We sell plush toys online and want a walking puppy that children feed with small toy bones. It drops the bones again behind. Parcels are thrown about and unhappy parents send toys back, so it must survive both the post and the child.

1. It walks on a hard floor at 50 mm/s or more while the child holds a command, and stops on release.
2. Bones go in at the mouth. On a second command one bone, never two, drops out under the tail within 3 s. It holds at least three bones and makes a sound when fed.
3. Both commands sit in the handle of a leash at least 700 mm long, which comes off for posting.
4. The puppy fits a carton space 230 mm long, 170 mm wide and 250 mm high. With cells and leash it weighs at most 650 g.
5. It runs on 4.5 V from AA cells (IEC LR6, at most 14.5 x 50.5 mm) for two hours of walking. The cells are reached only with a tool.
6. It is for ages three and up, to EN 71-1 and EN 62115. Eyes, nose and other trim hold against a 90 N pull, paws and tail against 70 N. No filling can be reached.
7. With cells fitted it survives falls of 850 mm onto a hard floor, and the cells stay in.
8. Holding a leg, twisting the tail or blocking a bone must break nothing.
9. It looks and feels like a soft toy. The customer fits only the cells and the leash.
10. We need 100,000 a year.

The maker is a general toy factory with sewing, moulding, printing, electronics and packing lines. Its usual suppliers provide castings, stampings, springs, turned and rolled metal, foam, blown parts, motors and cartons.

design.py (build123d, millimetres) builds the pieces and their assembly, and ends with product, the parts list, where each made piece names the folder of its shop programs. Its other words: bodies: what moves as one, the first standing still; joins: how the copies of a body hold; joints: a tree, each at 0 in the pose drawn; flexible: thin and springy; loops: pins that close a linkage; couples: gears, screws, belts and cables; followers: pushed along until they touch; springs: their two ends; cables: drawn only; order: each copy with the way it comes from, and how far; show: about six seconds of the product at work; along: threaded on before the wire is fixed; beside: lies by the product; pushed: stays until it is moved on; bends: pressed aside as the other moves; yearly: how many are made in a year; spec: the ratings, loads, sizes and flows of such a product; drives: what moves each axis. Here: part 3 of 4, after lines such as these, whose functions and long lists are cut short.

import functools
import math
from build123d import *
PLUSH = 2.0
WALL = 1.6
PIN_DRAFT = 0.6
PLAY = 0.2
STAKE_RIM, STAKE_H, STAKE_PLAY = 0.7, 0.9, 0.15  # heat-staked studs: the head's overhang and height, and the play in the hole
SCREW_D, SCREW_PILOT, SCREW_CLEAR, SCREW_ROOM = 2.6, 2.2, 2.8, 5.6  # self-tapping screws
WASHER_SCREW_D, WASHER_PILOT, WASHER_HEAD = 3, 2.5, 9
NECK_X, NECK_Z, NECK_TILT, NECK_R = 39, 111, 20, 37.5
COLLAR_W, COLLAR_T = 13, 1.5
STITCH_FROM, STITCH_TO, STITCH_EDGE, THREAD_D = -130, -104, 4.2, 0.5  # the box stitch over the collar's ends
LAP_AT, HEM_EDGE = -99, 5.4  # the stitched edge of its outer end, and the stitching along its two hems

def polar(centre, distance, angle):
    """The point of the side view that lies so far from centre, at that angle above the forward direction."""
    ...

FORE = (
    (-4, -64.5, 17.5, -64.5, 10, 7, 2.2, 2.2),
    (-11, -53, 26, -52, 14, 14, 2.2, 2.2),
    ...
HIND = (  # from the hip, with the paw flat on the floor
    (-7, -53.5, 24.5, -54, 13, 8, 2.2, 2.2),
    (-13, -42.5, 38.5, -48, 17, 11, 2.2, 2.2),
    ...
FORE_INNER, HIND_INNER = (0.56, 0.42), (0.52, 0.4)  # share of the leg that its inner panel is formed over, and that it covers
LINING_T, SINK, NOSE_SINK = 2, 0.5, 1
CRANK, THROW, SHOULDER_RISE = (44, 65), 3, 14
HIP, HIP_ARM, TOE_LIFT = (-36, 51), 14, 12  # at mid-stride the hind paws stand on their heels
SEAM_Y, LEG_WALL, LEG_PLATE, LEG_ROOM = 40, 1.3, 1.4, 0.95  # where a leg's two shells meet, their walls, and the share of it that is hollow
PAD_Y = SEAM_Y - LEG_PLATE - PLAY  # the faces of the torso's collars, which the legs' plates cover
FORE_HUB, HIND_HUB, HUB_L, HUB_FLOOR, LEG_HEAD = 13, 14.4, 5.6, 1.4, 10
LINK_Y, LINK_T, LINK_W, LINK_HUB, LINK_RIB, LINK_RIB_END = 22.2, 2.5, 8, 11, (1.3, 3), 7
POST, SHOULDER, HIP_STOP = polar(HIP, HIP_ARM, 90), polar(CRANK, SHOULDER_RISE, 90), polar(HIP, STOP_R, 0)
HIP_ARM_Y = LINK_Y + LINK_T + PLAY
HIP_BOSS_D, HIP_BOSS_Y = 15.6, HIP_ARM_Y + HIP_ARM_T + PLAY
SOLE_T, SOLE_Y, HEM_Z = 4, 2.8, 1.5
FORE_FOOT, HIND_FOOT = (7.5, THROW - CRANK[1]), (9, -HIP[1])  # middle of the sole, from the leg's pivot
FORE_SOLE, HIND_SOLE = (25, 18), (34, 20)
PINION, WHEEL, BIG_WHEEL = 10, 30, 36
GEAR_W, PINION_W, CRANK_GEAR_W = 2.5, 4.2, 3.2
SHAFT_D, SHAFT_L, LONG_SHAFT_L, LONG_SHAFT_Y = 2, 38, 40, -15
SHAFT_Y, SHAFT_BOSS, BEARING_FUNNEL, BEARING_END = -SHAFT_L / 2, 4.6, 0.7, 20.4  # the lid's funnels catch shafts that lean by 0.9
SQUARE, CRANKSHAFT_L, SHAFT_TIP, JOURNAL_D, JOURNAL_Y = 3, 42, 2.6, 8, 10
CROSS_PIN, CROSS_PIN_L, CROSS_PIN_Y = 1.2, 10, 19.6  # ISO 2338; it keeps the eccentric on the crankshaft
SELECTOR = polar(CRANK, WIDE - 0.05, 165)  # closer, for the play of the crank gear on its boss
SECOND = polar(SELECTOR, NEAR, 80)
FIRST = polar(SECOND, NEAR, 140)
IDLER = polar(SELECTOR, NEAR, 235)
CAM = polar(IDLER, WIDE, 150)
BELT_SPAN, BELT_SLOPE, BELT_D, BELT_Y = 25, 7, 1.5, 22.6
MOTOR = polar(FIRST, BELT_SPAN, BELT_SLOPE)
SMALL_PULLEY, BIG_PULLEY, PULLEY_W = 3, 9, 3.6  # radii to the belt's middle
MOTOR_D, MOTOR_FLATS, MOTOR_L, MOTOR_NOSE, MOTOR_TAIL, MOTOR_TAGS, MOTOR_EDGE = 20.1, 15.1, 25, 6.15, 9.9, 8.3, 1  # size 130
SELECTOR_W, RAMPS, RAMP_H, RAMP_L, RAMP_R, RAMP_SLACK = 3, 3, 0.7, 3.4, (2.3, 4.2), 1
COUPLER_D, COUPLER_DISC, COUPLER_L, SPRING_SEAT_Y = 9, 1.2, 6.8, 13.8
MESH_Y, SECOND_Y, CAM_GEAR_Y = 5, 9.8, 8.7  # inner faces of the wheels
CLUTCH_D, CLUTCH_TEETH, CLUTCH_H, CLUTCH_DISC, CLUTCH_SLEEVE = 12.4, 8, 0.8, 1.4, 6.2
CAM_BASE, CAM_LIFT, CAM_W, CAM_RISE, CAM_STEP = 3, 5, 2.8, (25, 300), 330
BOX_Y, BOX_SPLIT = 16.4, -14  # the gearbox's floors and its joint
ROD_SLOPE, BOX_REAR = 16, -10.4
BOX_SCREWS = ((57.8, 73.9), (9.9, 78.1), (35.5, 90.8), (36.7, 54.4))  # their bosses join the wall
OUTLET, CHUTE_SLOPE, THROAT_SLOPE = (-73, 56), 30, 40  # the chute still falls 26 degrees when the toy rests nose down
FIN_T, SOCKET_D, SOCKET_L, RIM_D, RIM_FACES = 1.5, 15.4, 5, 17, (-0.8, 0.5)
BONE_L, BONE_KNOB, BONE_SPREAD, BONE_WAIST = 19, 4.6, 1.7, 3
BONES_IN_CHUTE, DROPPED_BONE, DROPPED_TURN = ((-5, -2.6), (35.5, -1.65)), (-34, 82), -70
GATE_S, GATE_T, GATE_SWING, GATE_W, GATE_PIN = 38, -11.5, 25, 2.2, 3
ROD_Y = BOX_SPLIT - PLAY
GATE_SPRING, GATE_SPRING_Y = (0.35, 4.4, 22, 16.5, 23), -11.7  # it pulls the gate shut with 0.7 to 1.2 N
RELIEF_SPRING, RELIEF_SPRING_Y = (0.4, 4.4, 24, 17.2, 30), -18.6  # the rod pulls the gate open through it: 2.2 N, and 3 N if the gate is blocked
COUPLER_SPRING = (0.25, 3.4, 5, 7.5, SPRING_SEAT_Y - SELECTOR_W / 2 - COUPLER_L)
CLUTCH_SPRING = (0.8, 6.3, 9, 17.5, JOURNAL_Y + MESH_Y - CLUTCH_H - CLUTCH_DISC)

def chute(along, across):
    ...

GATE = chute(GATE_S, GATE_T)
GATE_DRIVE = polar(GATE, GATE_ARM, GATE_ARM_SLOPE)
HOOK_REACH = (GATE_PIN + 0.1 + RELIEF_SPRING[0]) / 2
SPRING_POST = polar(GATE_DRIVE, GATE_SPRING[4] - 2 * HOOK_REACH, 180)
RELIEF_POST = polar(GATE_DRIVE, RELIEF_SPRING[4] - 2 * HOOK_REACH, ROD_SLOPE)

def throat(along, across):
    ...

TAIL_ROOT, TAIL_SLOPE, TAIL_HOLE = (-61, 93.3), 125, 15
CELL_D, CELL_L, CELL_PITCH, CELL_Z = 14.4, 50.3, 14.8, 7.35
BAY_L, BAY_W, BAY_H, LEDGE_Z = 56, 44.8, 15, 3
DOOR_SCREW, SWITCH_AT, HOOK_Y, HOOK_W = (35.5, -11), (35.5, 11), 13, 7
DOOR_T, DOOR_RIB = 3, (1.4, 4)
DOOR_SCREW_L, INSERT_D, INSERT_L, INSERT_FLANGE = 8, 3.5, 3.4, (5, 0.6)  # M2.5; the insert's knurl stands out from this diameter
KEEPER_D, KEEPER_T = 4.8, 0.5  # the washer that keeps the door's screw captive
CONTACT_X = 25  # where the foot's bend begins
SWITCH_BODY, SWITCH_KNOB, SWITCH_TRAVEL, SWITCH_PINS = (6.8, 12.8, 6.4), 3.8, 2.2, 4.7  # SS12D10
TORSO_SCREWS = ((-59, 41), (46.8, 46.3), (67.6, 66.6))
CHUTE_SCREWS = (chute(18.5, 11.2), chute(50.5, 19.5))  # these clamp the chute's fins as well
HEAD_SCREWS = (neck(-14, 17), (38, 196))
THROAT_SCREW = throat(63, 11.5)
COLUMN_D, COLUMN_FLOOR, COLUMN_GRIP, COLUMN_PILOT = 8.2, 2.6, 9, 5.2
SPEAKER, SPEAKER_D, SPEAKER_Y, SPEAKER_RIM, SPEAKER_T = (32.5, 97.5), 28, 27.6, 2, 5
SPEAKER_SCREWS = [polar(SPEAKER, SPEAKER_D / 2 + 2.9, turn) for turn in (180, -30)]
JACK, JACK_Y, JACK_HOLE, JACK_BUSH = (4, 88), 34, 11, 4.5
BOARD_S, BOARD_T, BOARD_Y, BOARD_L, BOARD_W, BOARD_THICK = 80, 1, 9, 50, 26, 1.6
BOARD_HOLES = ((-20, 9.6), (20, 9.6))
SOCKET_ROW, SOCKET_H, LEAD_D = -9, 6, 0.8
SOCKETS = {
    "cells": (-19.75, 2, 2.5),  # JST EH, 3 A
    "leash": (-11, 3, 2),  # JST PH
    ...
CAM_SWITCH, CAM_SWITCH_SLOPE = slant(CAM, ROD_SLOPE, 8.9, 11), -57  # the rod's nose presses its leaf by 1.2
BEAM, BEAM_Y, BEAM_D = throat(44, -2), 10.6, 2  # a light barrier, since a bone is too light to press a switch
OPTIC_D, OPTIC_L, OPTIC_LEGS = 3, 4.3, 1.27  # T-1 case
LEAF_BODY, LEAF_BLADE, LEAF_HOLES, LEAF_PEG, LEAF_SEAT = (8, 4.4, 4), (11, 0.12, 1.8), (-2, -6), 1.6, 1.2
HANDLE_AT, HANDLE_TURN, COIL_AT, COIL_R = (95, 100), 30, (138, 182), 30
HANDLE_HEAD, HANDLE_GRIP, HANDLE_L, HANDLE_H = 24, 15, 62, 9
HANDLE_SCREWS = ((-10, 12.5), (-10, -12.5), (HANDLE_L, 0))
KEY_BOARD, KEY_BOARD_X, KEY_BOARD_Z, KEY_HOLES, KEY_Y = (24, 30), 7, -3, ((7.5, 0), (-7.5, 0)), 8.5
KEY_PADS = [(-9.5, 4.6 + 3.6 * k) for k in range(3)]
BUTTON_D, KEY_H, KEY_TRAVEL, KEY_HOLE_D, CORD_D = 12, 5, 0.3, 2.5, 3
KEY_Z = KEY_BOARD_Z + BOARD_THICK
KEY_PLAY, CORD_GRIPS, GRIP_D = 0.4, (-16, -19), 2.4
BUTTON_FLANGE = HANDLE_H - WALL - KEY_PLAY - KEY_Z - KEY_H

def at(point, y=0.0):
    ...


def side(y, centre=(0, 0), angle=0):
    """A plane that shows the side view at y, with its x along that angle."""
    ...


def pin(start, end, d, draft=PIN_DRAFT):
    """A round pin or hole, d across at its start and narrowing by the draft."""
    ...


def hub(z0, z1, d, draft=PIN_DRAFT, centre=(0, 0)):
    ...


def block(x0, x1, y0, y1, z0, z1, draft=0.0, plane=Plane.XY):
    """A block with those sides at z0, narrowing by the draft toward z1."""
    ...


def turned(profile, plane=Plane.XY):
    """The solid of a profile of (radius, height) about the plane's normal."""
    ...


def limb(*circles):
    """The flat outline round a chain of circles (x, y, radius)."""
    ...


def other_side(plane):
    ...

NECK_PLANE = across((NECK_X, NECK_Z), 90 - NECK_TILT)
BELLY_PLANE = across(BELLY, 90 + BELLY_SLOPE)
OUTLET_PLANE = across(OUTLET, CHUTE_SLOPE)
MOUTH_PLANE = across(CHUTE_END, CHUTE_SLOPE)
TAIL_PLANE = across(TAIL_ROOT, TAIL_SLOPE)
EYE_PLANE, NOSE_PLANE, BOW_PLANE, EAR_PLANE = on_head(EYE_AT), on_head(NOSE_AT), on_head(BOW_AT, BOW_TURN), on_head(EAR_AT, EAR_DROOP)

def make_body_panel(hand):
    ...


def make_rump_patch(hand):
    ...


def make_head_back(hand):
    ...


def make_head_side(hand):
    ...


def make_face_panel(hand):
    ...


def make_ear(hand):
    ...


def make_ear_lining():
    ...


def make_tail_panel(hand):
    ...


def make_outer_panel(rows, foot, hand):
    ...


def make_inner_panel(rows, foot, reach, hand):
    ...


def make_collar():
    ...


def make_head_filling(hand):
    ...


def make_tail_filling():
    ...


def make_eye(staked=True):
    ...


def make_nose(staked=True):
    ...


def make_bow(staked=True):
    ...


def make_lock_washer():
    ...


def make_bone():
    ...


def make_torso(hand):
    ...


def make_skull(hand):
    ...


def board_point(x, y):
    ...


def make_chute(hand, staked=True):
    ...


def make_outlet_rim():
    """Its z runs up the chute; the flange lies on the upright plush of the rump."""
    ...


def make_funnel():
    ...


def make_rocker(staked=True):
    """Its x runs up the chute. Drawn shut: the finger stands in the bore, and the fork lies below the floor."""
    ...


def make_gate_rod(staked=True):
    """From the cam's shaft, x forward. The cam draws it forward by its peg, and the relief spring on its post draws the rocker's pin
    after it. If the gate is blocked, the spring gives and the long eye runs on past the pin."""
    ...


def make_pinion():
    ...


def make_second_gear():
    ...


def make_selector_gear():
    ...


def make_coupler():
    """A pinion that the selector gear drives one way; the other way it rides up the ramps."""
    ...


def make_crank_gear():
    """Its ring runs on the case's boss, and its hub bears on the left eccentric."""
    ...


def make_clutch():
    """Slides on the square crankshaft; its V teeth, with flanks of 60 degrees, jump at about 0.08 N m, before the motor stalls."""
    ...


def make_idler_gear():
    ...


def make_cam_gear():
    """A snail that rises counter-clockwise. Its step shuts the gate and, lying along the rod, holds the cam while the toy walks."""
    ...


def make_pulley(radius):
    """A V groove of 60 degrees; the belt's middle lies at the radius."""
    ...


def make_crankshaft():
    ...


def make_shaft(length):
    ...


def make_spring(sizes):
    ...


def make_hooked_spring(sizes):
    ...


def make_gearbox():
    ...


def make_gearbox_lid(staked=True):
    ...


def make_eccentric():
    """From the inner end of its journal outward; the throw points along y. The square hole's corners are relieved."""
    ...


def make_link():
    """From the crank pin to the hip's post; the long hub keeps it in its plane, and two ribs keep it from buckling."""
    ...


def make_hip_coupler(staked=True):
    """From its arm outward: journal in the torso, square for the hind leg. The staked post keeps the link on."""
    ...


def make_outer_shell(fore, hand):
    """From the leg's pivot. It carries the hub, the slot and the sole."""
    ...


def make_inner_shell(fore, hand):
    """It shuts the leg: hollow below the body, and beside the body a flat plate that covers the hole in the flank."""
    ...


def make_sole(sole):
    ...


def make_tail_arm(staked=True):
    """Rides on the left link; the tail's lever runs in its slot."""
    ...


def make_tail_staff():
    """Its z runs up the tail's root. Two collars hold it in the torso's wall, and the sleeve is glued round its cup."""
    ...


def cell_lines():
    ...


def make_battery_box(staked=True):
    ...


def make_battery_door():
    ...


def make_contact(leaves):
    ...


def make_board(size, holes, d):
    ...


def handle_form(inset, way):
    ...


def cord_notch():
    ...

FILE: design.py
def make_handle(way):
    floor = way * (HANDLE_H - WALL / 2)
    with BuildPart() as shell:
        add(handle_form(0, way))
        add(handle_form(WALL, way), mode=Mode.SUBTRACT)
        add([block(x - 0.5, x + 0.5, -4, 4, 0, floor, -PIN_DRAFT) for x in CORD_GRIPS])
        add(pin((CORD_GRIPS[0] + 1, 0, 0), (CORD_GRIPS[1] - 1, 0, 0), GRIP_D, 0), mode=Mode.SUBTRACT)  # these ribs squeeze the cord by a fifth
        holes = [(KEY_BOARD_X + x, y) for x, y in KEY_HOLES]
        if way > 0:
            add([hub(0, floor, 5.4, -PIN_DRAFT, centre) for centre in HANDLE_SCREWS])
            add([hub(KEY_Z, floor, 4.6, -PIN_DRAFT, centre) for centre in holes])
            add([hub(0, HANDLE_H - 1.3, SCREW_PILOT, PIN_DRAFT, centre) for centre in HANDLE_SCREWS], mode=Mode.SUBTRACT)
            add([hub(KEY_Z, HANDLE_H - 1.3, KEY_HOLE_D, PIN_DRAFT, centre) for centre in holes], mode=Mode.SUBTRACT)
            add([hub(5, 12, BUTTON_D + 0.5, 0, (KEY_BOARD_X, y)) for y in (KEY_Y, -KEY_Y)], mode=Mode.SUBTRACT)
        else:
            add([hub(0, floor, COLUMN_D, -PIN_DRAFT, centre) for centre in HANDLE_SCREWS])
            add([hub(KEY_BOARD_Z, floor, 3.5, -PIN_DRAFT, centre) for centre in holes])
            add([hub(KEY_BOARD_Z, 0, 2.3, 0, centre) for centre in holes])
            add([hub(-COLUMN_FLOOR, -12, SCREW_ROOM, -PIN_DRAFT, centre) for centre in HANDLE_SCREWS], mode=Mode.SUBTRACT)
            add([hub(0, -5, SCREW_CLEAR, 0, centre) for centre in HANDLE_SCREWS], mode=Mode.SUBTRACT)
        add(cord_notch(), mode=Mode.SUBTRACT)
    return shell.part


def make_button():
    """From the top of the key switch's plunger."""
    r, flange, top = BUTTON_D / 2, BUTTON_FLANGE, BUTTON_FLANGE + 4.2
    stem = [(0, 0), (0.9, 0), (1, top - 1.6)]
    skirt = [(r - 1.5, top - 1.7), (r - 1.3, flange - 1.1), (r + 1.2, flange - 1.1), (r + 1.2, flange), (r, flange)]
    with BuildPart() as button:
        add(turned([*stem, *skirt, (r - 0.1, top - 0.9), (r - 1, top - 0.2), (0, top)]))
    return button.part


# ---- Bought parts
def make_screw(length, d=SCREW_D, head=4.9, height=2.1):
    shank = [(0, -length), (0.6, -length), (d / 2, 1 - length), (d / 2, 0)]
    with BuildPart() as screw:
        add(turned([*shank, (head / 2, 0), (head / 2, 0.7), (2.45, 0.8), (2.45, 1.25), (1.65, height), (0, height)]))
        add([block(-a, a, -b, b, height, height - 1.2, 8) for a, b in ((1.3, 0.35), (0.35, 1.3))], mode=Mode.SUBTRACT)
    return screw.part


def make_door_screw():
    with BuildPart() as screw:
        add(turned([(0, -DOOR_SCREW_L), (0.95, -DOOR_SCREW_L), (1.25, 0.3 - DOOR_SCREW_L), (1.25, 0), (2.5, 0), (2.5, 0.94), (1.45, 2.1), (0, 2.1)]))
        add([block(-a, a, -b, b, 2.1, 0.9, 8) for a, b in ((1.2, 0.35), (0.35, 1.2))], mode=Mode.SUBTRACT)
    return screw.part


def make_cross_pin():
    r, end = CROSS_PIN / 2, CROSS_PIN_L
    with BuildPart() as dowel:
        add(turned([(0, 0), (r - 0.1, 0), (r, 0.12), (r, end - 0.12), (r - 0.1, end), (0, end)]))
    return dowel.part


def make_insert():
    """From the underside of its flange."""
    with BuildPart() as insert:
        add([hub(0, -INSERT_L, INSERT_D, 0), hub(0, INSERT_FLANGE[1], INSERT_FLANGE[0], 0)])
        add(hub(INSERT_FLANGE[1], -INSERT_L, 2.5, 0), mode=Mode.SUBTRACT)
    return insert.part


def make_keeper():
    with BuildPart() as washer:
        with BuildSketch():
            Circle(KEEPER_D / 2)
            Circle(1.25, mode=Mode.SUBTRACT)
        extrude(amount=KEEPER_T)
    return washer.part


def make_motor():
    with BuildPart() as can:
        with BuildSketch():
            Circle(MOTOR_D / 2)
            Rectangle(MOTOR_D, MOTOR_FLATS, mode=Mode.INTERSECT)
        extrude(amount=-MOTOR_L)
        fillet(can.faces().sort_by(Axis.Z)[-1].edges(), MOTOR_EDGE)
        add([hub(0, 1.7, MOTOR_NOSE, 0), hub(-MOTOR_L, -MOTOR_L - 2.3, MOTOR_TAIL, 0)])
        add([block(x - 0.2, x + 0.2, -1, 1, -MOTOR_L - 2.5, -MOTOR_L) for x in (MOTOR_TAGS, -MOTOR_TAGS)])
        add([hub(1.7, -MOTOR_L - 1, SHAFT_D + 0.05, 0), hub(-3, -18, 12.6, 0)], mode=Mode.SUBTRACT)
    return can.part


def make_rotor():
    with BuildPart() as rotor:
        add([hub(9.5, -MOTOR_L - 0.9, SHAFT_D, 0), hub(-3.1, -17.9, 12, 0)])
    return rotor.part


def make_belt():
    with BuildPart() as belt:
        path = limb((0, 0, BIG_PULLEY), (BELT_SPAN, 0, SMALL_PULLEY)).outer_wire()
        with BuildSketch(Plane(path.position_at(0), z_dir=path.tangent_at(0))):
            Circle(BELT_D / 2)
        sweep(path=path)
    return belt.part


def make_cell():
    r = CELL_D / 2
    with BuildPart() as cell:
        add(turned([(0, 0), (r - 0.4, 0), (r, 0.5), (r, 48.6), (r - 0.4, 49.1), (2.55, 49.1), (2.55, CELL_L), (0, CELL_L)]))
    return cell.part


def make_speaker():
    r = SPEAKER_D / 2
    cone = [(0, 1.2), (4, 1.6), (r - 1.2, 0.5), (r - 1.2, 0)]
    with BuildPart() as speaker:
        add(turned([*cone, (r, 0), (r, SPEAKER_RIM), (r - 2.5, SPEAKER_RIM), (7, 3.2), (7, SPEAKER_T), (0, SPEAKER_T)]))
    return speaker.part


def make_slide_switch():
    x, y, z = SWITCH_BODY
    knob, way = SWITCH_KNOB / 2 + 0.1, SWITCH_TRAVEL / 2
    with BuildPart() as switch:
        add(block(-x / 2, x / 2, -y / 2, y / 2, 0, z))
        add([block(-0.6, 0.6, k * SWITCH_PINS - 0.4, k * SWITCH_PINS + 0.4, z, z + 3.5) for k in (-1, 0, 1)])
        add([block(-2.7, 2.7, -4 - way, 4 + way, 0.5, 3), block(-knob, knob, -knob - way - 0.2, knob + way + 0.2, 0, 0.5)], mode=Mode.SUBTRACT)
    return switch.part


def make_slider():
    with BuildPart() as slider:
        add([block(-2.65, 2.65, -4, 4, 0.55, 2.95), block(-SWITCH_KNOB / 2, SWITCH_KNOB / 2, -SWITCH_KNOB / 2, SWITCH_KNOB / 2, -5, 0.55)])
    return slider.part


def make_leaf_switch():
    x, y, z = LEAF_BODY
    with BuildPart() as switch:
        add([block(-x, 0, -y / 2, y / 2, 0, z)] + [block(-x - 2, -x, way - 0.15, way + 0.15, 2, 3.6) for way in (1, -1)])
        add([hub(0, z, LEAF_PEG + STAKE_PLAY, 0, (hole, 0)) for hole in LEAF_HOLES], mode=Mode.SUBTRACT)
    return switch.part


def make_leaf():
    x, y, z = LEAF_BLADE
    with BuildPart() as leaf:
        add(block(0, x, -y / 2, y / 2, LEAF_SEAT - z / 2, LEAF_SEAT + z / 2))
    return leaf.part


def make_optic():
    """From the underside of its flange."""
    r = OPTIC_D / 2
    with BuildPart() as optic:
        add([hub(0, r - OPTIC_L, OPTIC_D, 0), hub(0, 1, OPTIC_D + 0.8, 0), Solid.make_sphere(r, Plane.XY.offset(r - OPTIC_L), -90, 0)])
        add([block(x - 0.25, x + 0.25, -0.25, 0.25, 1, 4) for x in (OPTIC_LEGS, -OPTIC_LEGS)])
    return optic.part


def make_jack():
    """Three-pole socket for a 3.5 mm plug (EIAJ RC-5325A), from the inside of the wall."""
    with BuildPart() as jack:
        add([block(-4, 4, -4, 4, -10, 0), hub(0, JACK_BUSH, 6, 0)] + [block(x - 0.15, x + 0.15, -1, 1, -13, -10) for x in (-3, 0, 3)])
        add(hub(JACK_BUSH, -9.7, 3.48, 0), mode=Mode.SUBTRACT)
    return jack.part


def make_jack_nut():
    with BuildPart() as nut:
        add(hub(0, 2, 8, 0))
        add([hub(0, 2, 6, 0), block(-5, 5, -0.5, 0.5, 1.3, 2)], mode=Mode.SUBTRACT)
    return nut.part


def make_plug():
    with BuildPart() as plug:
        add([hub(0, -14, 3.5, 0), hub(0, 10, 8, 1), pin((0, 0, 6), (0, -15, 6), 6.4, 3)])
    return plug.part


def make_key_switch():
    with BuildPart() as switch:
        add([block(-3, 3, -3, 3, 0, 3.5)] + [block(-4.5, 4.5, y - 0.35, y + 0.35, 0, 0.3) for y in (2.25, -2.25)])
        add([hub(3.5, 3, 3.6, 0), hub(3.05, 2.2 - KEY_TRAVEL, 4.6, 0)], mode=Mode.SUBTRACT)
    return switch.part


def make_key_plunger():
    with BuildPart() as plunger:
        add([hub(2.2, 3.05, 4.5, 0), hub(3.05, KEY_H, 3.5, 0)])
    return plunger.part


# ---- Places of the copies
def seat(centre, y, way, angle=0):
    """On an axis across the dog, with z toward its left (way 1) or its right (-1)."""
    return Location(Plane(at(centre, y), x_dir=at(polar((0, 0), 1, angle)), z_dir=(0, way, 0)))


def slope_to(start, end):
    return math.degrees(math.atan2(end[1] - start[1], end[0] - start[0]))


def meshed(start, phase, count, end, other):
    """The angle of a tooth of the gear at end, in mesh with one at start that has a tooth at phase."""
    way = slope_to(start, end)
    return way + 180 + 180 / other - (phase - way) * count / other


def crank_pin(hand):
    return CRANK[0], CRANK[1] + hand * THROW


def leg(fore, hand, y=SEAM_Y):
    return Location(at(crank_pin(hand), hand * y)) if fore else Location(at(HIP, hand * y), (0, -TOE_LIFT, 0))


def leg_pivot(fore, hand):
    return seat(crank_pin(hand) if fore else HIP, hand * (SEAM_Y + HUB_L + PLAY * fore), hand)


def sole_place(fore, hand):
    return leg(fore, hand, SEAM_Y + SOLE_Y) * Location(at(FORE_FOOT if fore else HIND_FOOT))


def ear_place(hand):
    plane = EAR_PLANE if hand > 0 else other_side(EAR_PLANE)
    return Location(Plane(plane.origin + plane.z_dir * (LINING_T - SINK), x_dir=plane.x_dir, z_dir=plane.x_dir.cross(plane.z_dir * hand)))


def spring_ends(first, last, y):
    """Of a spring that is hooked over two posts."""
    return [at(polar(a, -HOOK_REACH, slope_to(a, b)), y) for a, b in ((first, last), (last, first))]


def hooked(ends):
    way = ends[1] - ends[0]
    return Location(Plane(ends[0], x_dir=Vector(0, 1, 0).cross(way), z_dir=way))


def on_belly(x, y, z, turn=(0, 0, 0)):
    return Location(BELLY_PLANE) * Location((x, y, z), turn)


def in_handle(x, y, z, turn=(0, 0, 0)):
    return Location((*HANDLE_AT, HANDLE_H), (0, 0, HANDLE_TURN)) * Location((x, y, z), turn)


HANDS = (1, -1)
LEGS = [(fore, hand) for fore in (True, False) for hand in HANDS]
FLIP = (180, 0, 0)
WALK_PHASE = meshed(CRANK, 0, BIG_WHEEL, SELECTOR, PINION)
SELECTOR_PHASE, GATE_PHASE = WALK_PHASE - RAMP_SLACK, WALK_PHASE - 2 * RAMP_SLACK

SECOND_PHASE = meshed(SELECTOR, SELECTOR_PHASE, WHEEL, SECOND, PINION)
FIRST_PHASE = meshed(SECOND, SECOND_PHASE, WHEEL, FIRST, PINION)
IDLER_PHASE = meshed(SELECTOR, GATE_PHASE, PINION, IDLER, WHEEL)
CAM_PHASE = ROD_SLOPE + math.remainder(meshed(IDLER, IDLER_PHASE, PINION, CAM, BIG_WHEEL) - ROD_SLOPE, 360 / BIG_WHEEL)
CLUTCH_Y = MESH_Y - CLUTCH_H - CLUTCH_DISC
BAY_TOP = BAY_H + WALL
STUD_PLANES = (EYE_PLANE, other_side(EYE_PLANE), NOSE_PLANE, BOW_PLANE)
GATE_SPRING_ENDS, RELIEF_SPRING_ENDS = spring_ends(GATE_DRIVE, SPRING_POST, GATE_SPRING_Y), spring_ends(GATE_DRIVE, RELIEF_POST, RELIEF_SPRING_Y)
MOTOR_PLACE, BOARD_PLACE = seat(MOTOR, BOX_Y, 1), seat(board_point(0, 0), -BOARD_Y, -1, CHUTE_SLOPE)
LEAF_PLACE = seat(CAM_SWITCH, -BOX_Y, 1, CAM_SWITCH_SLOPE)
LED_PLACE, RECEIVER_PLACE = (seat(BEAM, hand * BEAM_Y, hand, THROAT_SLOPE) for hand in HANDS)
JACK_PLACE, PLUG_PLACE = seat(JACK, JACK_Y - WALL, 1), seat(JACK, JACK_Y - WALL + JACK_BUSH, 1, 180)
SHELL_SCREWS = [(centre, COLUMN_FLOOR) for centre in (*TORSO_SCREWS, *HEAD_SCREWS)]
SHELL_SCREWS += [(centre, COLUMN_FLOOR + FIN_T) for centre in (*CHUTE_SCREWS, THROAT_SCREW)]

if __name__ == "__main__":
    short_screw, long_screw, washer_screw = make_screw(8), make_screw(12), make_screw(8, WASHER_SCREW_D, WASHER_HEAD)
    bone, coupler, shaft, eye, lining, cell = make_bone(), make_coupler(), make_shaft(SHAFT_L), make_eye(), make_ear_lining(), make_cell()
    lock_washer, coupler_spring, gate_shaft = make_lock_washer(), make_spring(COUPLER_SPRING), make_shaft(SHAFT_L)
    eccentric, link, hip_coupler = make_eccentric(), make_link(), make_hip_coupler()
    leg_screw, cross_pin = make_screw(8, WASHER_SCREW_D, LEG_HEAD), make_cross_pin()
    fore_sole, hind_sole, end_contact, bridge_contact = make_sole(FORE_SOLE), make_sole(HIND_SOLE), make_contact(1), make_contact(2)
    key_switch, key_plunger, button = make_key_switch(), make_key_plunger(), make_button()
    assembly = Compound(children=[
        Location() * make_torso(1),  # Left torso shell-1
        Location() * make_torso(-1),  # Right torso shell-1
        Location() * make_skull(1),  # Left skull shell-1
        Location() * make_skull(-1),  # Right skull shell-1
        *[seat(centre, -y, -1) * long_screw for centre, y in SHELL_SCREWS],  # Shell screw
        Location() * make_body_panel(1),  # Left body panel-1
        Location() * make_body_panel(-1),  # Right body panel-1
        Location() * make_rump_patch(1),  # Left rump patch-1
        Location() * make_rump_patch(-1),  # Right rump patch-1
        Location() * make_head_back(1),  # Left crown panel-1
        Location() * make_head_back(-1),  # Right crown panel-1
        Location() * make_head_side(1),  # Left cheek panel-1
        Location() * make_head_side(-1),  # Right cheek panel-1
        Location() * make_face_panel(1),  # Left face panel-1
        Location() * make_face_panel(-1),  # Right face panel-1
        Location() * make_head_filling(1),  # Left head filling-1
        Location() * make_head_filling(-1),  # Right head filling-1
        ear_place(1) * make_ear(1),  # Left ear-1
        ear_place(-1) * make_ear(-1),  # Right ear-1
        *[ear_place(hand) * Location(side(LINING_T * (hand < 0))) * lining for hand in HANDS],  # Ear lining
        *[Location(plane.offset(-SINK)) * eye for plane in STUD_PLANES[:2]],  # Eye
        Location(NOSE_PLANE.offset(-NOSE_SINK)) * make_nose(),  # Nose-1
        Location(BOW_PLANE.offset(-SINK)) * make_bow(),  # Bow-1
        *[Location(plane.offset(-PLUSH - SINK)) * Location((0, 0, 0), FLIP) * lock_washer for plane in STUD_PLANES],  # Lock washer
        Location(NECK_PLANE) * make_collar(),  # Collar-1
        Location() * make_chute(1),  # Left chute half-1
        Location() * make_chute(-1),  # Right chute half-1
        Location(MOUTH_PLANE) * make_funnel(),  # Mouth funnel-1
        Location(OUTLET_PLANE) * make_outlet_rim(),  # Outlet rim-1
        seat(GATE, 0, -1, CHUTE_SLOPE) * make_rocker(),  # Gate rocker-1
        seat(CAM, ROD_Y, -1, ROD_SLOPE) * make_gate_rod(),  # Gate rod-1
        hooked(GATE_SPRING_ENDS) * make_hooked_spring(GATE_SPRING),  # Gate spring-1
        hooked(RELIEF_SPRING_ENDS) * make_hooked_spring(RELIEF_SPRING),  # Relief spring-1
        *[Location(Plane(at(chute(*place)), x_dir=OUTLET_PLANE.z_dir, z_dir=-OUTLET_PLANE.x_dir)) * bone for place in BONES_IN_CHUTE],  # Red bone
        Location((*DROPPED_BONE, BONE_KNOB / 2), (0, 0, DROPPED_TURN)) * bone,  # Lime bone-1
        Location() * make_gearbox(),  # Gearbox case-1
        Location() * make_gearbox_lid(),  # Gearbox lid-1
        *[seat(centre, -BOX_Y - WALL - 2, -1) * long_screw for centre in BOX_SCREWS],  # Gearbox screw
        MOTOR_PLACE * make_motor(),  # Motor can-1
        MOTOR_PLACE * make_rotor(),  # Motor rotor-1
        seat(MOTOR, BELT_Y, 1) * make_pulley(SMALL_PULLEY),  # Motor pulley-1
        seat(FIRST, BELT_Y, 1) * make_pulley(BIG_PULLEY),  # Big pulley-1
        seat(FIRST, BELT_Y, 1, BELT_SLOPE) * make_belt(),  # Belt-1
        seat(FIRST, LONG_SHAFT_Y, 1) * make_shaft(LONG_SHAFT_L),  # Pulley shaft-1
        *[seat(centre, SHAFT_Y, 1) * shaft for centre in (SECOND, SELECTOR)],  # Gear shaft
        *[seat(centre, SHAFT_Y, 1) * gate_shaft for centre in (IDLER, CAM)],  # Gate shaft
        seat(FIRST, SECOND_Y - 0.5, 1, FIRST_PHASE) * make_pinion(),  # First pinion-1
        seat(SECOND, SECOND_Y + GEAR_W, -1, SECOND_PHASE) * make_second_gear(),  # Second gear-1
        seat(SELECTOR, 0, 1, SELECTOR_PHASE) * make_selector_gear(),  # Selector gear-1
        *[seat(SELECTOR, hand * SELECTOR_W / 2, hand, phase) * coupler for hand, phase in zip(HANDS, (WALK_PHASE, GATE_PHASE))],  # Coupler pinion
        *[seat(SELECTOR, hand * (SELECTOR_W / 2 + COUPLER_L), hand) * coupler_spring for hand in HANDS],  # Coupler spring
        seat(IDLER, -MESH_Y, -1, IDLER_PHASE) * make_idler_gear(),  # Idler gear-1
        seat(CAM, -CAM_GEAR_Y, -1, CAM_PHASE) * make_cam_gear(),  # Cam gear-1
        seat(CRANK, MESH_Y, 1) * make_crank_gear(),  # Crank gear-1
        seat(CRANK, CLUTCH_Y, 1) * make_clutch(),  # Overload clutch-1
        seat(CRANK, CLUTCH_Y, -1) * make_spring(CLUTCH_SPRING),  # Clutch spring-1
        seat(CRANK, 0, 1) * make_crankshaft(),  # Crankshaft-1
        *[seat(CRANK, hand * JOURNAL_Y, hand, 180) * eccentric for hand in HANDS],  # Eccentric
        *[seat(CRANK, hand * CROSS_PIN_Y, hand) * Location((-CROSS_PIN_L / 2, 0, 0), (0, 90, 0)) * cross_pin for hand in HANDS],  # Cross pin
        *[seat(crank_pin(hand), hand * LINK_Y, hand, slope_to(crank_pin(hand), POST)) * link for hand in HANDS],  # Side link
        *[seat(HIP, hand * HIP_ARM_Y, hand, 90 + 90 * hand) * hip_coupler for hand in HANDS],  # Hip coupler
        leg(True, 1) * make_outer_shell(True, 1),  # Left fore outer shell-1
        leg(True, -1) * make_outer_shell(True, -1),  # Right fore outer shell-1
        leg(False, 1) * make_outer_shell(False, 1),  # Left hind outer shell-1
        leg(False, -1) * make_outer_shell(False, -1),  # Right hind outer shell-1
        leg(True, 1) * make_inner_shell(True, 1),  # Left fore inner shell-1
        leg(True, -1) * make_inner_shell(True, -1),  # Right fore inner shell-1
        leg(False, 1) * make_inner_shell(False, 1),  # Left hind inner shell-1
        leg(False, -1) * make_inner_shell(False, -1),  # Right hind inner shell-1
        *[sole_place(True, hand) * fore_sole for hand in HANDS],  # Fore sole
        *[sole_place(False, hand) * hind_sole for hand in HANDS],  # Hind sole
        *[sole_place(fore, hand) * Location((0, 0, SOLE_T - 1.5), FLIP) * short_screw for fore, hand in LEGS],  # Sole screw
        *[leg_pivot(fore, hand) * leg_screw for fore, hand in LEGS],  # Leg screw
        leg(True, 1) * make_outer_panel(FORE, FORE_FOOT, 1),  # Left fore outer panel-1
        leg(True, -1) * make_outer_panel(FORE, FORE_FOOT, -1),  # Right fore outer panel-1
        leg(False, 1) * make_outer_panel(HIND, HIND_FOOT, 1),  # Left hind outer panel-1
        leg(False, -1) * make_outer_panel(HIND, HIND_FOOT, -1),  # Right hind outer panel-1
        leg(True, 1) * make_inner_panel(FORE, FORE_FOOT, FORE_INNER, 1),  # Left fore inner panel-1
        leg(True, -1) * make_inner_panel(FORE, FORE_FOOT, FORE_INNER, -1),  # Right fore inner panel-1
        leg(False, 1) * make_inner_panel(HIND, HIND_FOOT, HIND_INNER, 1),  # Left hind inner panel-1
        leg(False, -1) * make_inner_panel(HIND, HIND_FOOT, HIND_INNER, -1),  # Right hind inner panel-1
        Location() * make_tail_arm(),  # Tail arm-1
        Location(TAIL_PLANE) * make_tail_staff(),  # Tail staff-1
        Location() * make_tail_filling(),  # Tail filling-1
        Location() * make_tail_panel(1),  # Left tail panel-1
        Location() * make_tail_panel(-1),  # Right tail panel-1
        on_belly(0, 0, 0) * make_battery_box(),  # Battery box-1
        on_belly(0, 0, 0) * make_battery_door(),  # Battery door-1
        on_belly(*DOOR_SCREW, -DOOR_T, FLIP) * make_door_screw(),  # Door screw-1
        on_belly(*DOOR_SCREW, LEDGE_Z + WALL) * make_insert(),  # Door insert-1
        on_belly(*DOOR_SCREW, 0.1) * make_keeper(),  # Keeper washer-1
        *[on_belly(way * CONTACT_X, way * CELL_PITCH, BAY_TOP, (0, 0, 90 - 90 * way)) * end_contact for way in (1, -1)],  # End contact
        *[on_belly(way * CONTACT_X, -way * CELL_PITCH / 2, BAY_TOP, (0, 0, 90 - 90 * way)) * bridge_contact for way in (1, -1)],  # Bridge contact
        *[on_belly(-way * CELL_L / 2, y, CELL_Z, (0, 90 * way, 0)) * cell for y, way in zip(cell_lines(), (1, -1, 1))],  # Cell
        on_belly(*SWITCH_AT, LEDGE_Z + WALL) * make_slide_switch(),  # Main switch-1
        on_belly(SWITCH_AT[0], SWITCH_AT[1] + SWITCH_TRAVEL / 2, LEDGE_Z + WALL) * make_slider(),  # Main switch slider-1
        BOARD_PLACE * make_board((BOARD_L, BOARD_W), BOARD_HOLES, SCREW_CLEAR),  # Main board-1
        *[BOARD_PLACE * Location((*hole, BOARD_THICK)) * short_screw for hole in BOARD_HOLES],  # Board screw
        seat(SPEAKER, -SPEAKER_Y, 1) * make_speaker(),  # Speaker-1
        *[seat(centre, SPEAKER_RIM - SPEAKER_Y, 1) * washer_screw for centre in SPEAKER_SCREWS],  # Speaker screw
        LEAF_PLACE * make_leaf_switch(),  # Leaf switch-1
        LEAF_PLACE * make_leaf(),  # Switch leaf-1
        LED_PLACE * make_optic(),  # Throat LED-1
        RECEIVER_PLACE * make_optic(),  # Throat phototransistor-1
        JACK_PLACE * make_jack(),  # Leash jack-1
        seat(JACK, JACK_Y, 1) * make_jack_nut(),  # Jack nut-1
        PLUG_PLACE * make_plug(),  # Leash plug-1
        in_handle(0, 0, 0) * make_handle(1),  # Handle top-1
        in_handle(0, 0, 0) * make_handle(-1),  # Handle bottom-1
        *[in_handle(*centre, -COLUMN_FLOOR, FLIP) * short_screw for centre in HANDLE_SCREWS],  # Handle screw
        in_handle(KEY_BOARD_X, 0, KEY_BOARD_Z) * make_board(KEY_BOARD, KEY_HOLES, KEY_HOLE_D),  # Key board-1
        *[in_handle(KEY_BOARD_X, way * KEY_Y, KEY_Z) * key_switch for way in (1, -1)],  # Key switch
        *[in_handle(KEY_BOARD_X, way * KEY_Y, KEY_Z) * key_plunger for way in (1, -1)],  # Key plunger
        *[in_handle(KEY_BOARD_X, way * KEY_Y, KEY_Z + KEY_H) * button for way in (1, -1)],  # Button
    ])


# ---- The product
WHITE, PINK, CORAL, RED, LIME, PALE = "#f7f4ee", "#eeaeb1", "#ee6a72", "#e03542", "#c6dc2a", "#e9e0e6"
SIDES = {"Left": 1, "Right": -1}
CORES = ("white", "black", "yellow")
HEAD_SEAMS = (("crown panel", "cheek panel"), ("cheek panel", "face panel"), *[(f"{name} panel", "body panel") for name in ("face", "cheek", "crown")])
ACROSS = [0, 1, 0]
MOTOR_NAME = "brushed DC motor, size 130, 4.5 V, 9000 rpm, 1 mN m, 2 W, with knurled shaft and suppression capacitor"


def xyz(point):
    return [round(v, 3) for v in Vector(point)]


def where(place, *point):
    return xyz((place * Location(point)).position)


def copies(name, count):
    return [f"{name}-{k + 1}" for k in range(count)]


def made(material, look, *names, **more):
    return {name: {"folder": name.lower().replace(" ", "_"), "material": material, "finish": look, **more} for name in names}


def paired(*names):
    return [f"{hand} {name}" for name in names for hand in SIDES]


def tapping_screw(length, d=SCREW_D, head="pan head"):
    thread = {"male": True, "d": d, "pitch": -0.9, "from": [0, 0, 0], "to": [0, 0, -length]}
    return {"bought": f"{head} tapping screw for plastics {d} x {length}", "material": "steel", "finish": "zinc steel", "threads": [thread]}


def fibre(grams, *names):
    return {name: {"bought": "polyester fibre filling", "material": "fabric", "finish": "white fabric", "grams": grams} for name in names}


def unit(bought, look, **grams):
    return {name.replace("_", " "): {"bought": bought, "finish": look, "grams": mass} for name, mass in grams.items()}


def leg_copies(fore, hand):
    """Outer shell, inner shell, sole, sole screw, inner panel, outer panel and pivot screw."""
    end, flank, k, n = "fore" if fore else "hind", "Left" if hand > 0 else "Right", HANDS.index(hand) + 1, LEGS.index((fore, hand)) + 1
    own = lambda *names: [f"{flank} {end} {name}-1" for name in names]
    return [*own("outer shell", "inner shell"), f"{end.title()} sole-{k}", f"Sole screw-{n}", *own("inner panel", "outer panel"), f"Leg screw-{n}"]


def leg_joins(fore, hand):
    outer_shell, inner_shell, _, _, inner, outer, _ = leg_copies(fore, hand)
    return [[outer_shell, inner_shell, "glue"], [outer, inner, "sew"], [outer, outer_shell, "glue"], [inner, inner_shell, "glue"]]


def hinge(name, centre, on="frame", y=0.0, **more):
    return {"name": name, "type": "hinge", "on": on, "moves": name, "at": xyz(at(centre, y)), "axis": ACROSS, **more}


def slide(name, point, axis, ends, **more):
    return {"name": name, "type": "slide", "on": "frame", "moves": name, "at": xyz(point), "axis": xyz(axis), "range": ends, **more}


def gearing(follows, drive, ratio, *between):
    return {"follows": follows, "drive": drive, "ratio": ratio, "between": list(between)}


def put(names, way=None, travel=60, **more):
    step = {"put": [names] if isinstance(names, str) else list(names), **more}
    return step if way is None else {**step, "from": xyz(way), "travel": travel}


def group(name, *steps):
    return {"group": name, "steps": list(steps)}


def leg_steps(fore, hand):
    outer_shell, inner_shell, sole, screw, inner, outer, pivot = leg_copies(fore, hand)
    out, inward, name = (0, hand, 0), (0, -hand, 0), outer.replace(" outer panel-1", " leg")
    return [
        group(name, put(outer_shell), put(inner_shell, inward, 10), put(sole, DOWN, 10), put(screw, DOWN, 15), put(inner, inward, 30)),
        put("@" + name, out, 40), put(pivot, out, 25), put(outer, out, 30),
    ]


def cable(look, points, d=LEAD_D):
    """A cable on the frame, on a smooth way through the points."""
    points = [Vector(p) for p in points]
    runs = [(b - a).normalized() for a, b in zip(points, points[1:])]
    ways = [runs[0], *((a + b).normalized() for a, b in zip(runs, runs[1:])), runs[-1]]
    return {"d": d, "finish": look, "through": [["frame", xyz(p), xyz(way)] for p, way in zip(points, ways)]}


def socket_pad(name, pole):
    x, poles, pitch = SOCKETS[name]
    return x + (pole - (poles - 1) / 2) * pitch, SOCKET_ROW


def lead(name, pole, colour, *way):
    """From a pole of one of the main board's sockets."""
    return cable(f"{colour} plastic", [*(where(BOARD_PLACE, *socket_pad(name, pole), BOARD_THICK + z) for z in (0, SOCKET_H)), *way])


def shifted(points, by):
    return [Vector(p) + Vector(by) for p in points]


def belly(*points):
    return [where(on_belly(*p)) for p in points]


def cell_leads():
    """From the plus contact through the main switch to the board, and back to the minus contact."""
    to_switch = belly((17.8, CELL_PITCH, 17.2), (22, 19.5, 18), (28, 22.5, 18), (34, 21.5, 15), (35.5, 15.9, 13.2))
    plus = [(-16.3, -20.5, 76.5), (-14.5, -16, 72.5), (-13, -7, 66), (-8, -5, 55), (0, -12, 52)]
    plus += belly((24, -20.5, 18), (32, -19, 15), (33, -8, 13.5), (33, 6, 13.2), (35.2, 11, 13.2))
    minus = [(-14.5, -20.5, 77.4), (-12.7, -16, 73.4), (-11.2, -6, 66), (-14, -4, 55)]
    minus += belly((-4, -7, 18), (-12, -12, 17.8), (-17.8, -CELL_PITCH, 17.2))
    return [cable("red plastic", to_switch), lead("cells", 0, "red", *plus), lead("cells", 1, "black", *minus)]


def signal_leads():
    """The speaker's are 110 mm long, so that they are plugged in while the right shell lies beside the left."""
    to_jack = [(-7.5, -20.3, 80.3), (-5.7, -16, 76.3), (-5, -7, 75.5), (-3, 4, 77.5)]
    to_cam = [(2.5, -21, 87), (6.5, -18, 87.5), (9, -13.6, 88.2), (12, -12.6, 86)]
    speaker_loop = [(3, -22, 94), (-6, -25, 92), (-21, -25.5, 87), (-29, -24.5, 93), (-23, -22.5, 101), (-8, -22, 103), (8, -21.5, 98), (19, -21, 90)]
    leads = []
    for k, colour in enumerate(CORES):
        tag = [where(JACK_PLACE, 3 * k - 3, 0, z) for z in (-17, -12.8)]
        leads.append(lead("leash", k, colour, *shifted(to_jack, (1.6 * k - 1.6, 0, 0.4 * k)), *tag))
    for k, way in enumerate((-1, 1)):
        leads.append(lead("cam", k, "blue", *shifted(to_cam, (0.5 * way, 0, 0.55 * way)), where(LEAF_PLACE, -LEAF_BODY[0] - 1.5, -way, 3.9)))
        leads.append(lead("speaker", k, "orange", *shifted(speaker_loop, (0, -1.2 * k, 0)), at(polar(SPEAKER, 10, 215 - 20 * k), -25.2)))
    return leads


def throat_leads():
    """Collector, common and anode; the common goes on from the emitter to the cathode, over the top of the chute."""
    up_the_neck = [(21.5, -19, 102), (30, -15, 112), (44, -10, 127)]
    leg = lambda place, way: [where(place, way * OPTIC_LEGS, 0, z) for z in (7, 3.6)]
    over = lambda along: [at(throat(along, t), y) for t, y in ((5, -13), (11, -4), (11, 4), (5, 14))]
    return [
        lead("throat", 0, "green", *shifted(up_the_neck, (-1, 0, 0)), at(throat(30, 1), -16), *leg(RECEIVER_PLACE, -1)),
        lead("throat", 1, "black", *up_the_neck, at(throat(32, -1), -17.5), *leg(RECEIVER_PLACE, 1)),
        lead("throat", 2, "violet", *shifted(up_the_neck, (1, 0, 0)), *over(30)[1:], *leg(LED_PLACE, -1)),
        cable("black plastic", [*leg(RECEIVER_PLACE, 1)[::-1], *over(50), *leg(LED_PLACE, 1)]),
    ]


def motor_leads():
    plus = [(15.5, -20.2, 93), (26, -20, 96), (38, -15, 102), (44, -12.6, 101), (45, -12.4, 96.4)]
    minus = [(17, -20, 94.5), (27, -19.5, 98), (44, -14.5, 104), (56, -12.6, 101.5), (58.5, -12.4, 96.4)]
    tags = [where(MOTOR_PLACE, x, 0, -MOTOR_L - 2) for x in (-MOTOR_TAGS, MOTOR_TAGS)]
    return [lead("motor", 0, "red", *plus, tags[0]), lead("motor", 1, "black", *minus, tags[1])]


def key_leads():
    """The leash's cores, from the cord's grip to the key board's pads."""
    ways = [((-14.5, y / 10 - 0.8, 0), (-10.5, y / 3 - 1, 0.6), (-5.5, 0.7 * y, 0.6), (KEY_BOARD_X + x, y, KEY_Z + 0.3)) for x, y in KEY_PADS]
    return [cable(f"{colour} plastic", [where(in_handle(*p)) for p in way]) for way, colour in zip(ways, CORES[::-1])]


def leash():
    r = CORD_D / 2
    coil = [(*polar(COIL_AT, COIL_R, 150 - 45 * k), r + k * CORD_D / 7.5) for k in range(17)]
    ends = [where(in_handle(x, 0, 0)) for x in (-HANDLE_HEAD - 4, -14)]
    return [
        where(PLUG_PLACE, 0, -15, 6), where(PLUG_PLACE, 0, -17, 6), (4, 56, 56), (8, 76, 24), (25, 106, r), (80, 160, r), *coil,
        (88, 152, 6), (50, 104, 6), (53, 83, 8), *ends,
    ]


def stitches():
    r, steps = NECK_R + PLUSH + COLLAR_T + THREAD_D / 2, [STITCH_FROM + (STITCH_TO - STITCH_FROM) * k / 3 for k in range(4)]
    point = lambda turn, up: where(Location(NECK_PLANE), *polar((0, 0), r, turn), up)
    box = [[point(turn, way * STITCH_EDGE) for turn in steps] for way in (1, -1)]
    box += [[point(turn, way * STITCH_EDGE) for way in (1, -1)] for turn in (STITCH_FROM, STITCH_TO)]
    hems = [[point(LAP_AT + 1 + 358 * k / 24, way * HEM_EDGE) for k in range(25)] for way in (1, -1)]
    hems += [[point(LAP_AT, way * (COLLAR_W / 2 - THREAD_D)) for way in (1, -1)]]
    return [cable(f"{colour} fabric", line, THREAD_D) for colour, lines in (("#f6d98a", box), ("#f58f92", hems)) for line in lines]


AHEAD, LEFT, RIGHT, UP, DOWN = (1, 0, 0), (0, 1, 0), (0, -1, 0), (0, 0, 1), (0, 0, -1)
BELLY_UP, ROD_WAY = BELLY_PLANE.z_dir, at(polar((0, 0), 1, ROD_SLOPE))
KEYS = ("walk button", "toilet button")
TRIM = ("Eye-1", "Eye-2", "Nose-1", "Bow-1")

product = {
    "name": "Walking plush puppy toy robot",
    "yearly": 100000,
    "pieces": {
        **made(
            "fabric", f"{WHITE} fabric",
            *paired("body panel", "face panel", "fore outer panel", "fore inner panel", "hind outer panel", "hind inner panel"),
        ),
        **made("fabric", f"{PINK} fabric", *paired("rump patch", "crown panel", "cheek panel", "ear", "tail panel"), "Ear lining"),
        **made("fabric", f"{CORAL} fabric", "Collar"),
        **made("ABS", f"{WHITE} plastic", *paired("torso shell", "skull shell"), "Gearbox case", "Battery door"),
        **made("ABS", f"{WHITE} plastic", *paired("fore outer shell", "fore inner shell", "hind outer shell", "hind inner shell")),
        **made("ABS", f"{WHITE} plastic", *paired("chute half"), "Gearbox lid", "Battery box", set=True),
        **made("ABS", "black plastic", "Eye", set=True),
        **made("ABS", f"{CORAL} plastic", "Nose", set=True),
        **made("ABS", f"{RED} plastic", "Bow", set=True),
        **made("ABS", f"{CORAL} plastic", "Mouth funnel", "Handle top", "Handle bottom"),
        **made("acetal (POM)", f"{RED} plastic", "Red bone", folder="bone"),
        **made("acetal (POM)", f"{LIME} plastic", "Lime bone", folder="bone"),  # acetal slides down the chute
        **made("ABS", f"{PALE} plastic", "Outlet rim", "Button"),
        **made("PA6", "white plastic", "Lock washer", "Tail staff"),
        **made("TPE", f"{WHITE} rubber", "Fore sole", "Hind sole"),
        **made(
            "acetal (POM)", "ivory plastic", "Motor pulley", "Big pulley", "First pinion", "Second gear", "Selector gear",
            "Coupler pinion", "Idler gear", "Cam gear",
        ),
        **made("acetal (POM)", "ivory plastic", "Crank gear", "Overload clutch", "Eccentric", "Side link"),
        **made("acetal (POM)", "ivory plastic", "Hip coupler", "Tail arm", "Gate rod", "Gate rocker", set=True),
        **made("steel C45", "steel", "Crankshaft"),
        **made("cold-heading steel C10C", "steel", "Pulley shaft", "Gear shaft", "Gate shaft"),
        **made("spring steel", "steel", "Gate spring", "Relief spring", "Coupler spring", "Clutch spring"),
        **made("stainless spring steel 301", "nickel", "End contact", "Bridge contact", flexible=True),
        **made("FR4", "green plastic", "Main board", "Key board"),
        **fibre(3, *paired("head filling")),
        **fibre(1, "Tail filling"),
        "Shell screw": tapping_screw(12),
        "Gearbox screw": tapping_screw(12),
        "Sole screw": tapping_screw(8),
        "Board screw": tapping_screw(8),
        "Handle screw": tapping_screw(8),
        "Leg screw": tapping_screw(8, WASHER_SCREW_D, "washer head"),
        "Speaker screw": tapping_screw(8, WASHER_SCREW_D, "washer head"),
        "Cross pin": {"bought": f"ISO2338 {CROSS_PIN}x{CROSS_PIN_L}"},
        "Door screw": {"bought": f"ISO7045 M2.5x{DOOR_SCREW_L}"},
        "Door insert": {
            "bought": "flanged knurled insert for plastics M2.5 x 4", "material": "brass", "finish": "brass",
            "threads": [{"male": False, "d": 2.5, "pitch": 0.45, "from": [0, 0, -INSERT_L], "to": [0, 0, INSERT_FLANGE[1]]}],
        },
        "Keeper washer": {"bought": "retaining washer for M2.5 screws", "material": "PA6", "finish": "white plastic"},
        "Belt": {"bought": f"round drive belt {BELT_D} x 82", "material": "rubber", "finish": "black rubber", "grams": 0.2},
        **unit(MOTOR_NAME, "zinc steel", Motor_can=11, Motor_rotor=6),
        **unit("AA alkaline cell LR6 1.5 V 2 Ah", "gold paint", Cell=23),
        **unit("speaker 28 mm 16 ohm 0.5 W", "black plastic", Speaker=6),
        **unit("slide switch SS12D10 3 A 125 V", "black plastic", Main_switch=1.3, Main_switch_slider=0.2),
        "Leaf switch": {"bought": "leaf switch 50 mA", "finish": "black plastic", "grams": 0.3},
        "Switch leaf": {"bought": "leaf switch 50 mA", "material": "phosphor bronze", "finish": "phosphor bronze", "grams": 0.02, "flexible": True},
        **unit("infrared LED 3 mm 940 nm, 1.2 V 20 mA 0.024 W", "clear", Throat_LED=0.15),
        **unit("phototransistor 3 mm 940 nm 30 V", "black plastic", Throat_phototransistor=0.15),
        **unit("tactile switch 6 x 6 x 5, 50 mA", "black plastic", Key_switch=0.2, Key_plunger=0.05),
        "Leash jack": {
            "bought": "panel jack socket 3.5 mm three-pole", "finish": "black plastic", "grams": 1.5,
            "threads": [{"male": True, "d": 6, "pitch": 0.5, "from": [0, 0, 0], "to": [0, 0, JACK_BUSH]}],
        },
        "Jack nut": {
            "bought": "slotted ring nut M6 x 0.5", "material": "brass", "finish": "nickel",
            "threads": [{"male": False, "d": 6, "pitch": 0.5, "from": [0, 0, 0], "to": [0, 0, 2]}],
        },
        **unit("angled jack plug 3.5 mm three-pole, moulded on its cord", f"{CORAL} plastic", Leash_plug=3),
    },
    "bodies": {
        "frame": ["Left torso shell-1"],
        "rotor": ["Motor rotor-1", "Motor pulley-1"],
        "pulley shaft": ["Pulley shaft-1", "Big pulley-1", "First pinion-1"],
        "second shaft": ["Gear shaft-1", "Second gear-1"],
        "selector": ["Gear shaft-2", "Selector gear-1"],
        "walk coupler": ["Coupler pinion-1"],
        "gate coupler": ["Coupler pinion-2"],
        "walk": ["Crank gear-1"],
        "crankshaft": ["Crankshaft-1", *copies("Eccentric", 2), *copies("Cross pin", 2), *copies("Leg screw", 2)],
        "clutch": ["Overload clutch-1"],
        "idler": ["Gate shaft-1", "Idler gear-1"],
        "toilet": ["Gate shaft-2", "Cam gear-1"],
        "gate rod": ["Gate rod-1"],
        "gate": ["Gate rocker-1"],
        **{f"{flank.lower()} fore leg": leg_copies(True, hand)[:-1] for flank, hand in SIDES.items()},
        **{f"{flank.lower()} hind leg": [f"Hip coupler-{HANDS.index(hand) + 1}", *leg_copies(False, hand)] for flank, hand in SIDES.items()},
        "left link": ["Side link-1", "Tail arm-1"],
        "right link": ["Side link-2"],
        "tail": ["Tail staff-1", "Tail filling-1", "Left tail panel-1", "Right tail panel-1"],
        "main switch": ["Main switch slider-1"],
        **{name: [f"Button-{k + 1}", f"Key plunger-{k + 1}"] for k, name in enumerate(KEYS)},
        "leaving bone": ["Red bone-1"],
        "waiting bone": ["Red bone-2"],
    },
    "joins": [
        # The sleeves of legs and tail are glued to their shells and the staff's cup, and are not joined to the body's plush
        *[[f"Left {name}-1", f"Right {name}-1", "sew"] for name in ("body panel", "rump patch", "crown panel", "face panel", "tail panel")],
        *[[f"{flank} {a}-1", f"{flank} {b}-1", "sew"] for flank in SIDES for a, b in (("rump patch", "body panel"), *HEAD_SEAMS)],
        *[join for fore, hand in LEGS for join in leg_joins(fore, hand)],
        *[[f"{flank} tail panel-1", "Tail staff-1", "glue"] for flank in SIDES],
        *[[f"Ear lining-{k + 1}", f"{flank} {name}-1", "sew"] for k, flank in enumerate(SIDES) for name in ("ear", "cheek panel")],
        *[[f"{flank} body panel-1", f"{flank} torso shell-1", "glue"] for flank in SIDES],
        *[["Collar-1", f"{flank} body panel-1", "sew"] for flank in SIDES],
        *[[name, washer, "stake"] for name, washer in zip(TRIM, copies("Lock washer", 4))],
        *[[name, "Battery box-1", "stake"] for name in (*copies("End contact", 2), *copies("Bridge contact", 2), "Main switch-1")],
        ["Door insert-1", "Battery box-1", "press"],
        *[[gear, shaft, "press"] for gear, shaft in zip(("Second gear-1", "Selector gear-1"), copies("Gear shaft", 2))],
        *[[gear, shaft, "press"] for gear, shaft in zip(("Idler gear-1", "Cam gear-1"), copies("Gate shaft", 2))],
        *[[name, "Crankshaft-1", "press"] for name in (*copies("Eccentric", 2), *copies("Cross pin", 2))],
        *[[name, "Pulley shaft-1", "press"] for name in ("First pinion-1", "Big pulley-1")],
        *[["Nose-1", f"{flank} face panel-1", "glue"] for flank in SIDES],  # against turning
        ["Motor pulley-1", "Motor rotor-1", "press"],
        ["Tail arm-1", "Side link-1", "stake"],
        ["Left chute half-1", "Right chute half-1", "stake"],
        ["Outlet rim-1", "Left chute half-1", "glue"],
        ["Mouth funnel-1", "Left chute half-1", "glue"],
        *[[f"{flank} face panel-1", "Mouth funnel-1", "glue"] for flank in SIDES],  # all round, under the lip
        ["Leaf switch-1", "Gearbox lid-1", "stake"],
        ["Throat LED-1", "Left chute half-1", "glue"],
        ["Throat phototransistor-1", "Right chute half-1", "glue"],
        ["Leash plug-1", "Leash jack-1", "press"],  # the jack's contact springs catch the plug's tip, and a hand pulls it out
        *[[name, "Key board-1", "solder"] for name in copies("Key switch", 2)],
    ],

    "joints": [
        hinge("walk", CRANK),
        hinge("toilet", CAM),
        hinge("crankshaft", CRANK),
        {**slide("clutch", at(CRANK), ACROSS, [-CLUTCH_H - 0.1, 0]), "on": "crankshaft"},
        hinge("selector", SELECTOR),
        {**slide("walk coupler", at(SELECTOR), ACROSS, [0, RAMP_H + 0.1]), "on": "selector"},
        hinge("second shaft", SECOND),
        hinge("pulley shaft", FIRST),
        hinge("rotor", MOTOR),
        hinge("idler", IDLER),
        {**hinge("gate coupler", SELECTOR), "type": "turn-slide", "range": [-RAMP_H - 0.1, 0]},
        slide("gate rod", at(CAM, ROD_Y), ROD_WAY, [0, CAM_LIFT + 0.15]),
        hinge("gate", GATE, range=[-GATE_SWING - 1, 0]),
        *[hinge(f"{flank.lower()} fore leg", crank_pin(hand), "crankshaft", hand * (SEAM_Y + HUB_L / 2)) for flank, hand in SIDES.items()],
        *[hinge(f"{flank.lower()} link", crank_pin(hand), "crankshaft", hand * LINK_Y) for flank, hand in SIDES.items()],
        *[hinge(f"{flank.lower()} hind leg", HIP, y=hand * (HIP_BOSS_Y + PAD_Y) / 2) for flank, hand in SIDES.items()],
        {**hinge("tail", TAIL_ROOT), "axis": xyz(TAIL_PLANE.z_dir)},
        slide("main switch", where(on_belly(*SWITCH_AT, LEDGE_Z)), ACROSS, [-SWITCH_TRAVEL, 0]),
        *[  # a key keeps no setting: the dome inside its switch pushes it back up
            slide(
                name, where(in_handle(KEY_BOARD_X, way * KEY_Y, KEY_Z)), UP, [-KEY_TRAVEL, 0],
                holds_by=[f"Key switch-{k + 1}", f"Key plunger-{k + 1}"],
            )
            for k, (name, way) in enumerate(zip(KEYS, HANDS))
        ],
        # The bones lie loose in the chute, and their weight moves them once the gate lets go
        slide("leaving bone", at(OUTLET), -OUTLET_PLANE.z_dir, [0, 30], comes_out=True),
        slide("waiting bone", at(OUTLET), -OUTLET_PLANE.z_dir, [0, 70], comes_out=True, after={"toilet": CAM_RISE[1], "leaving bone": 30}),
    ],
    "loops": [
        *[{
            "between": [f"{flank.lower()} fore leg", "frame"], "type": "slot", "at": xyz(at(SHOULDER, hand * (SEAM_Y + 1))),
            "axis": ACROSS, "along": list(UP),
        } for flank, hand in SIDES.items()],
        *[{
            "between": [f"{flank.lower()} link", f"{flank.lower()} hind leg"], "at": xyz(at(POST, hand * (LINK_Y + LINK_T / 2))),
            "axis": ACROSS,
        } for flank, hand in SIDES.items()],
    ],
    "couples": [
        gearing("crankshaft", "walk", 1, "Overload clutch-1", "Crank gear-1"),  # through the clutch's V teeth, until they jump
        gearing("selector", "walk", -BIG_WHEEL / PINION, "Coupler pinion-1", "Crank gear-1"),
        gearing("second shaft", "selector", -WHEEL / PINION, "Second gear-1", "Selector gear-1"),
        gearing("pulley shaft", "second shaft", -WHEEL / PINION, "First pinion-1", "Second gear-1"),
        {"follows": "rotor", "drive": "pulley shaft", "between": ["Motor pulley-1", "Big pulley-1"], "belt": "Belt-1"},
        gearing("idler", "toilet", -BIG_WHEEL / PINION, "Idler gear-1", "Cam gear-1"),
        gearing("gate coupler.turn", "idler", -WHEEL / PINION, "Coupler pinion-2", "Idler gear-1"),
    ],
    "followers": [
        {"joint": "clutch", "between": ["Overload clutch-1", "Crank gear-1"], "toward": 1},
        {"joint": "tail", "between": ["Tail staff-1", "Tail arm-1"], "pushed": True},
        {"joint": "walk coupler", "between": ["Coupler pinion-1", "Selector gear-1"], "toward": -1},
        {"joint": "gate rod", "between": ["Gate rod-1", "Cam gear-1"], "toward": -1},
        {"joint": "gate", "between": ["Gate rocker-1", "Gate rod-1"], "toward": -1},
        {"joint": "gate coupler.slide", "between": ["Coupler pinion-2", "Selector gear-1"], "toward": 1},
    ],
    "bends": [["Switch leaf-1", "Gate rod-1"]],
    "springs": [
        {"copy": "Clutch spring-1", "from": ["clutch", xyz(at(CRANK, CLUTCH_Y))], "to": ["crankshaft", xyz(at(CRANK, -JOURNAL_Y))]},
        {"copy": "Gate spring-1", "from": ["gate", xyz(GATE_SPRING_ENDS[0])], "to": ["frame", xyz(GATE_SPRING_ENDS[1])]},
        {"copy": "Relief spring-1", "from": ["gate", xyz(RELIEF_SPRING_ENDS[0])], "to": ["gate rod", xyz(RELIEF_SPRING_ENDS[1])]},
        *[
            {
                "copy": f"Coupler spring-{k + 1}", "from": [body, xyz(at(SELECTOR, hand * (SELECTOR_W / 2 + COUPLER_L)))],
                "to": ["frame", xyz(at(SELECTOR, hand * SPRING_SEAT_Y))],
            }
            for k, (body, hand) in enumerate(zip(("walk coupler", "gate coupler"), HANDS))
        ],
    ],
    # One rail: three AA cells, 4.5 V, through the main switch and the board's resettable 0.75 A fuse. The main switch stops everything.
    # The toy draws 0.5 A walking, 1 A while the clutch jumps, and 1.5 A as the motor starts or stalls; the main switch bears 3 A.
    # Motor: H-bridge, socket "motor". The controller reads its current at a shunt, and opens the bridge after 0.5 s over 0.8 A.
    # Speaker: transistor, socket "speaker". Cam switch: input, socket "cam".
    # Light barrier: 5 mA pulses from an output to the LED, which is dark in sleep, socket "throat".
    # Walk and toilet keys: inputs, through the leash's three cores, the jack and socket "leash".
    "cables": [
        *cell_leads(),
        *signal_leads(),
        *throat_leads(),
        *motor_leads(),
        cable(f"{CORAL} plastic", leash(), CORD_D),
        *key_leads(),
        *stitches(),  # sewing thread
    ],
    "drives": [
        {"joint": "walk", "by": ["Motor can-1", "Motor rotor-1"], "rated": 0.05, "peak": 0.12, "speed": 555},
    ],
    "beside": ["Lime bone-1"],
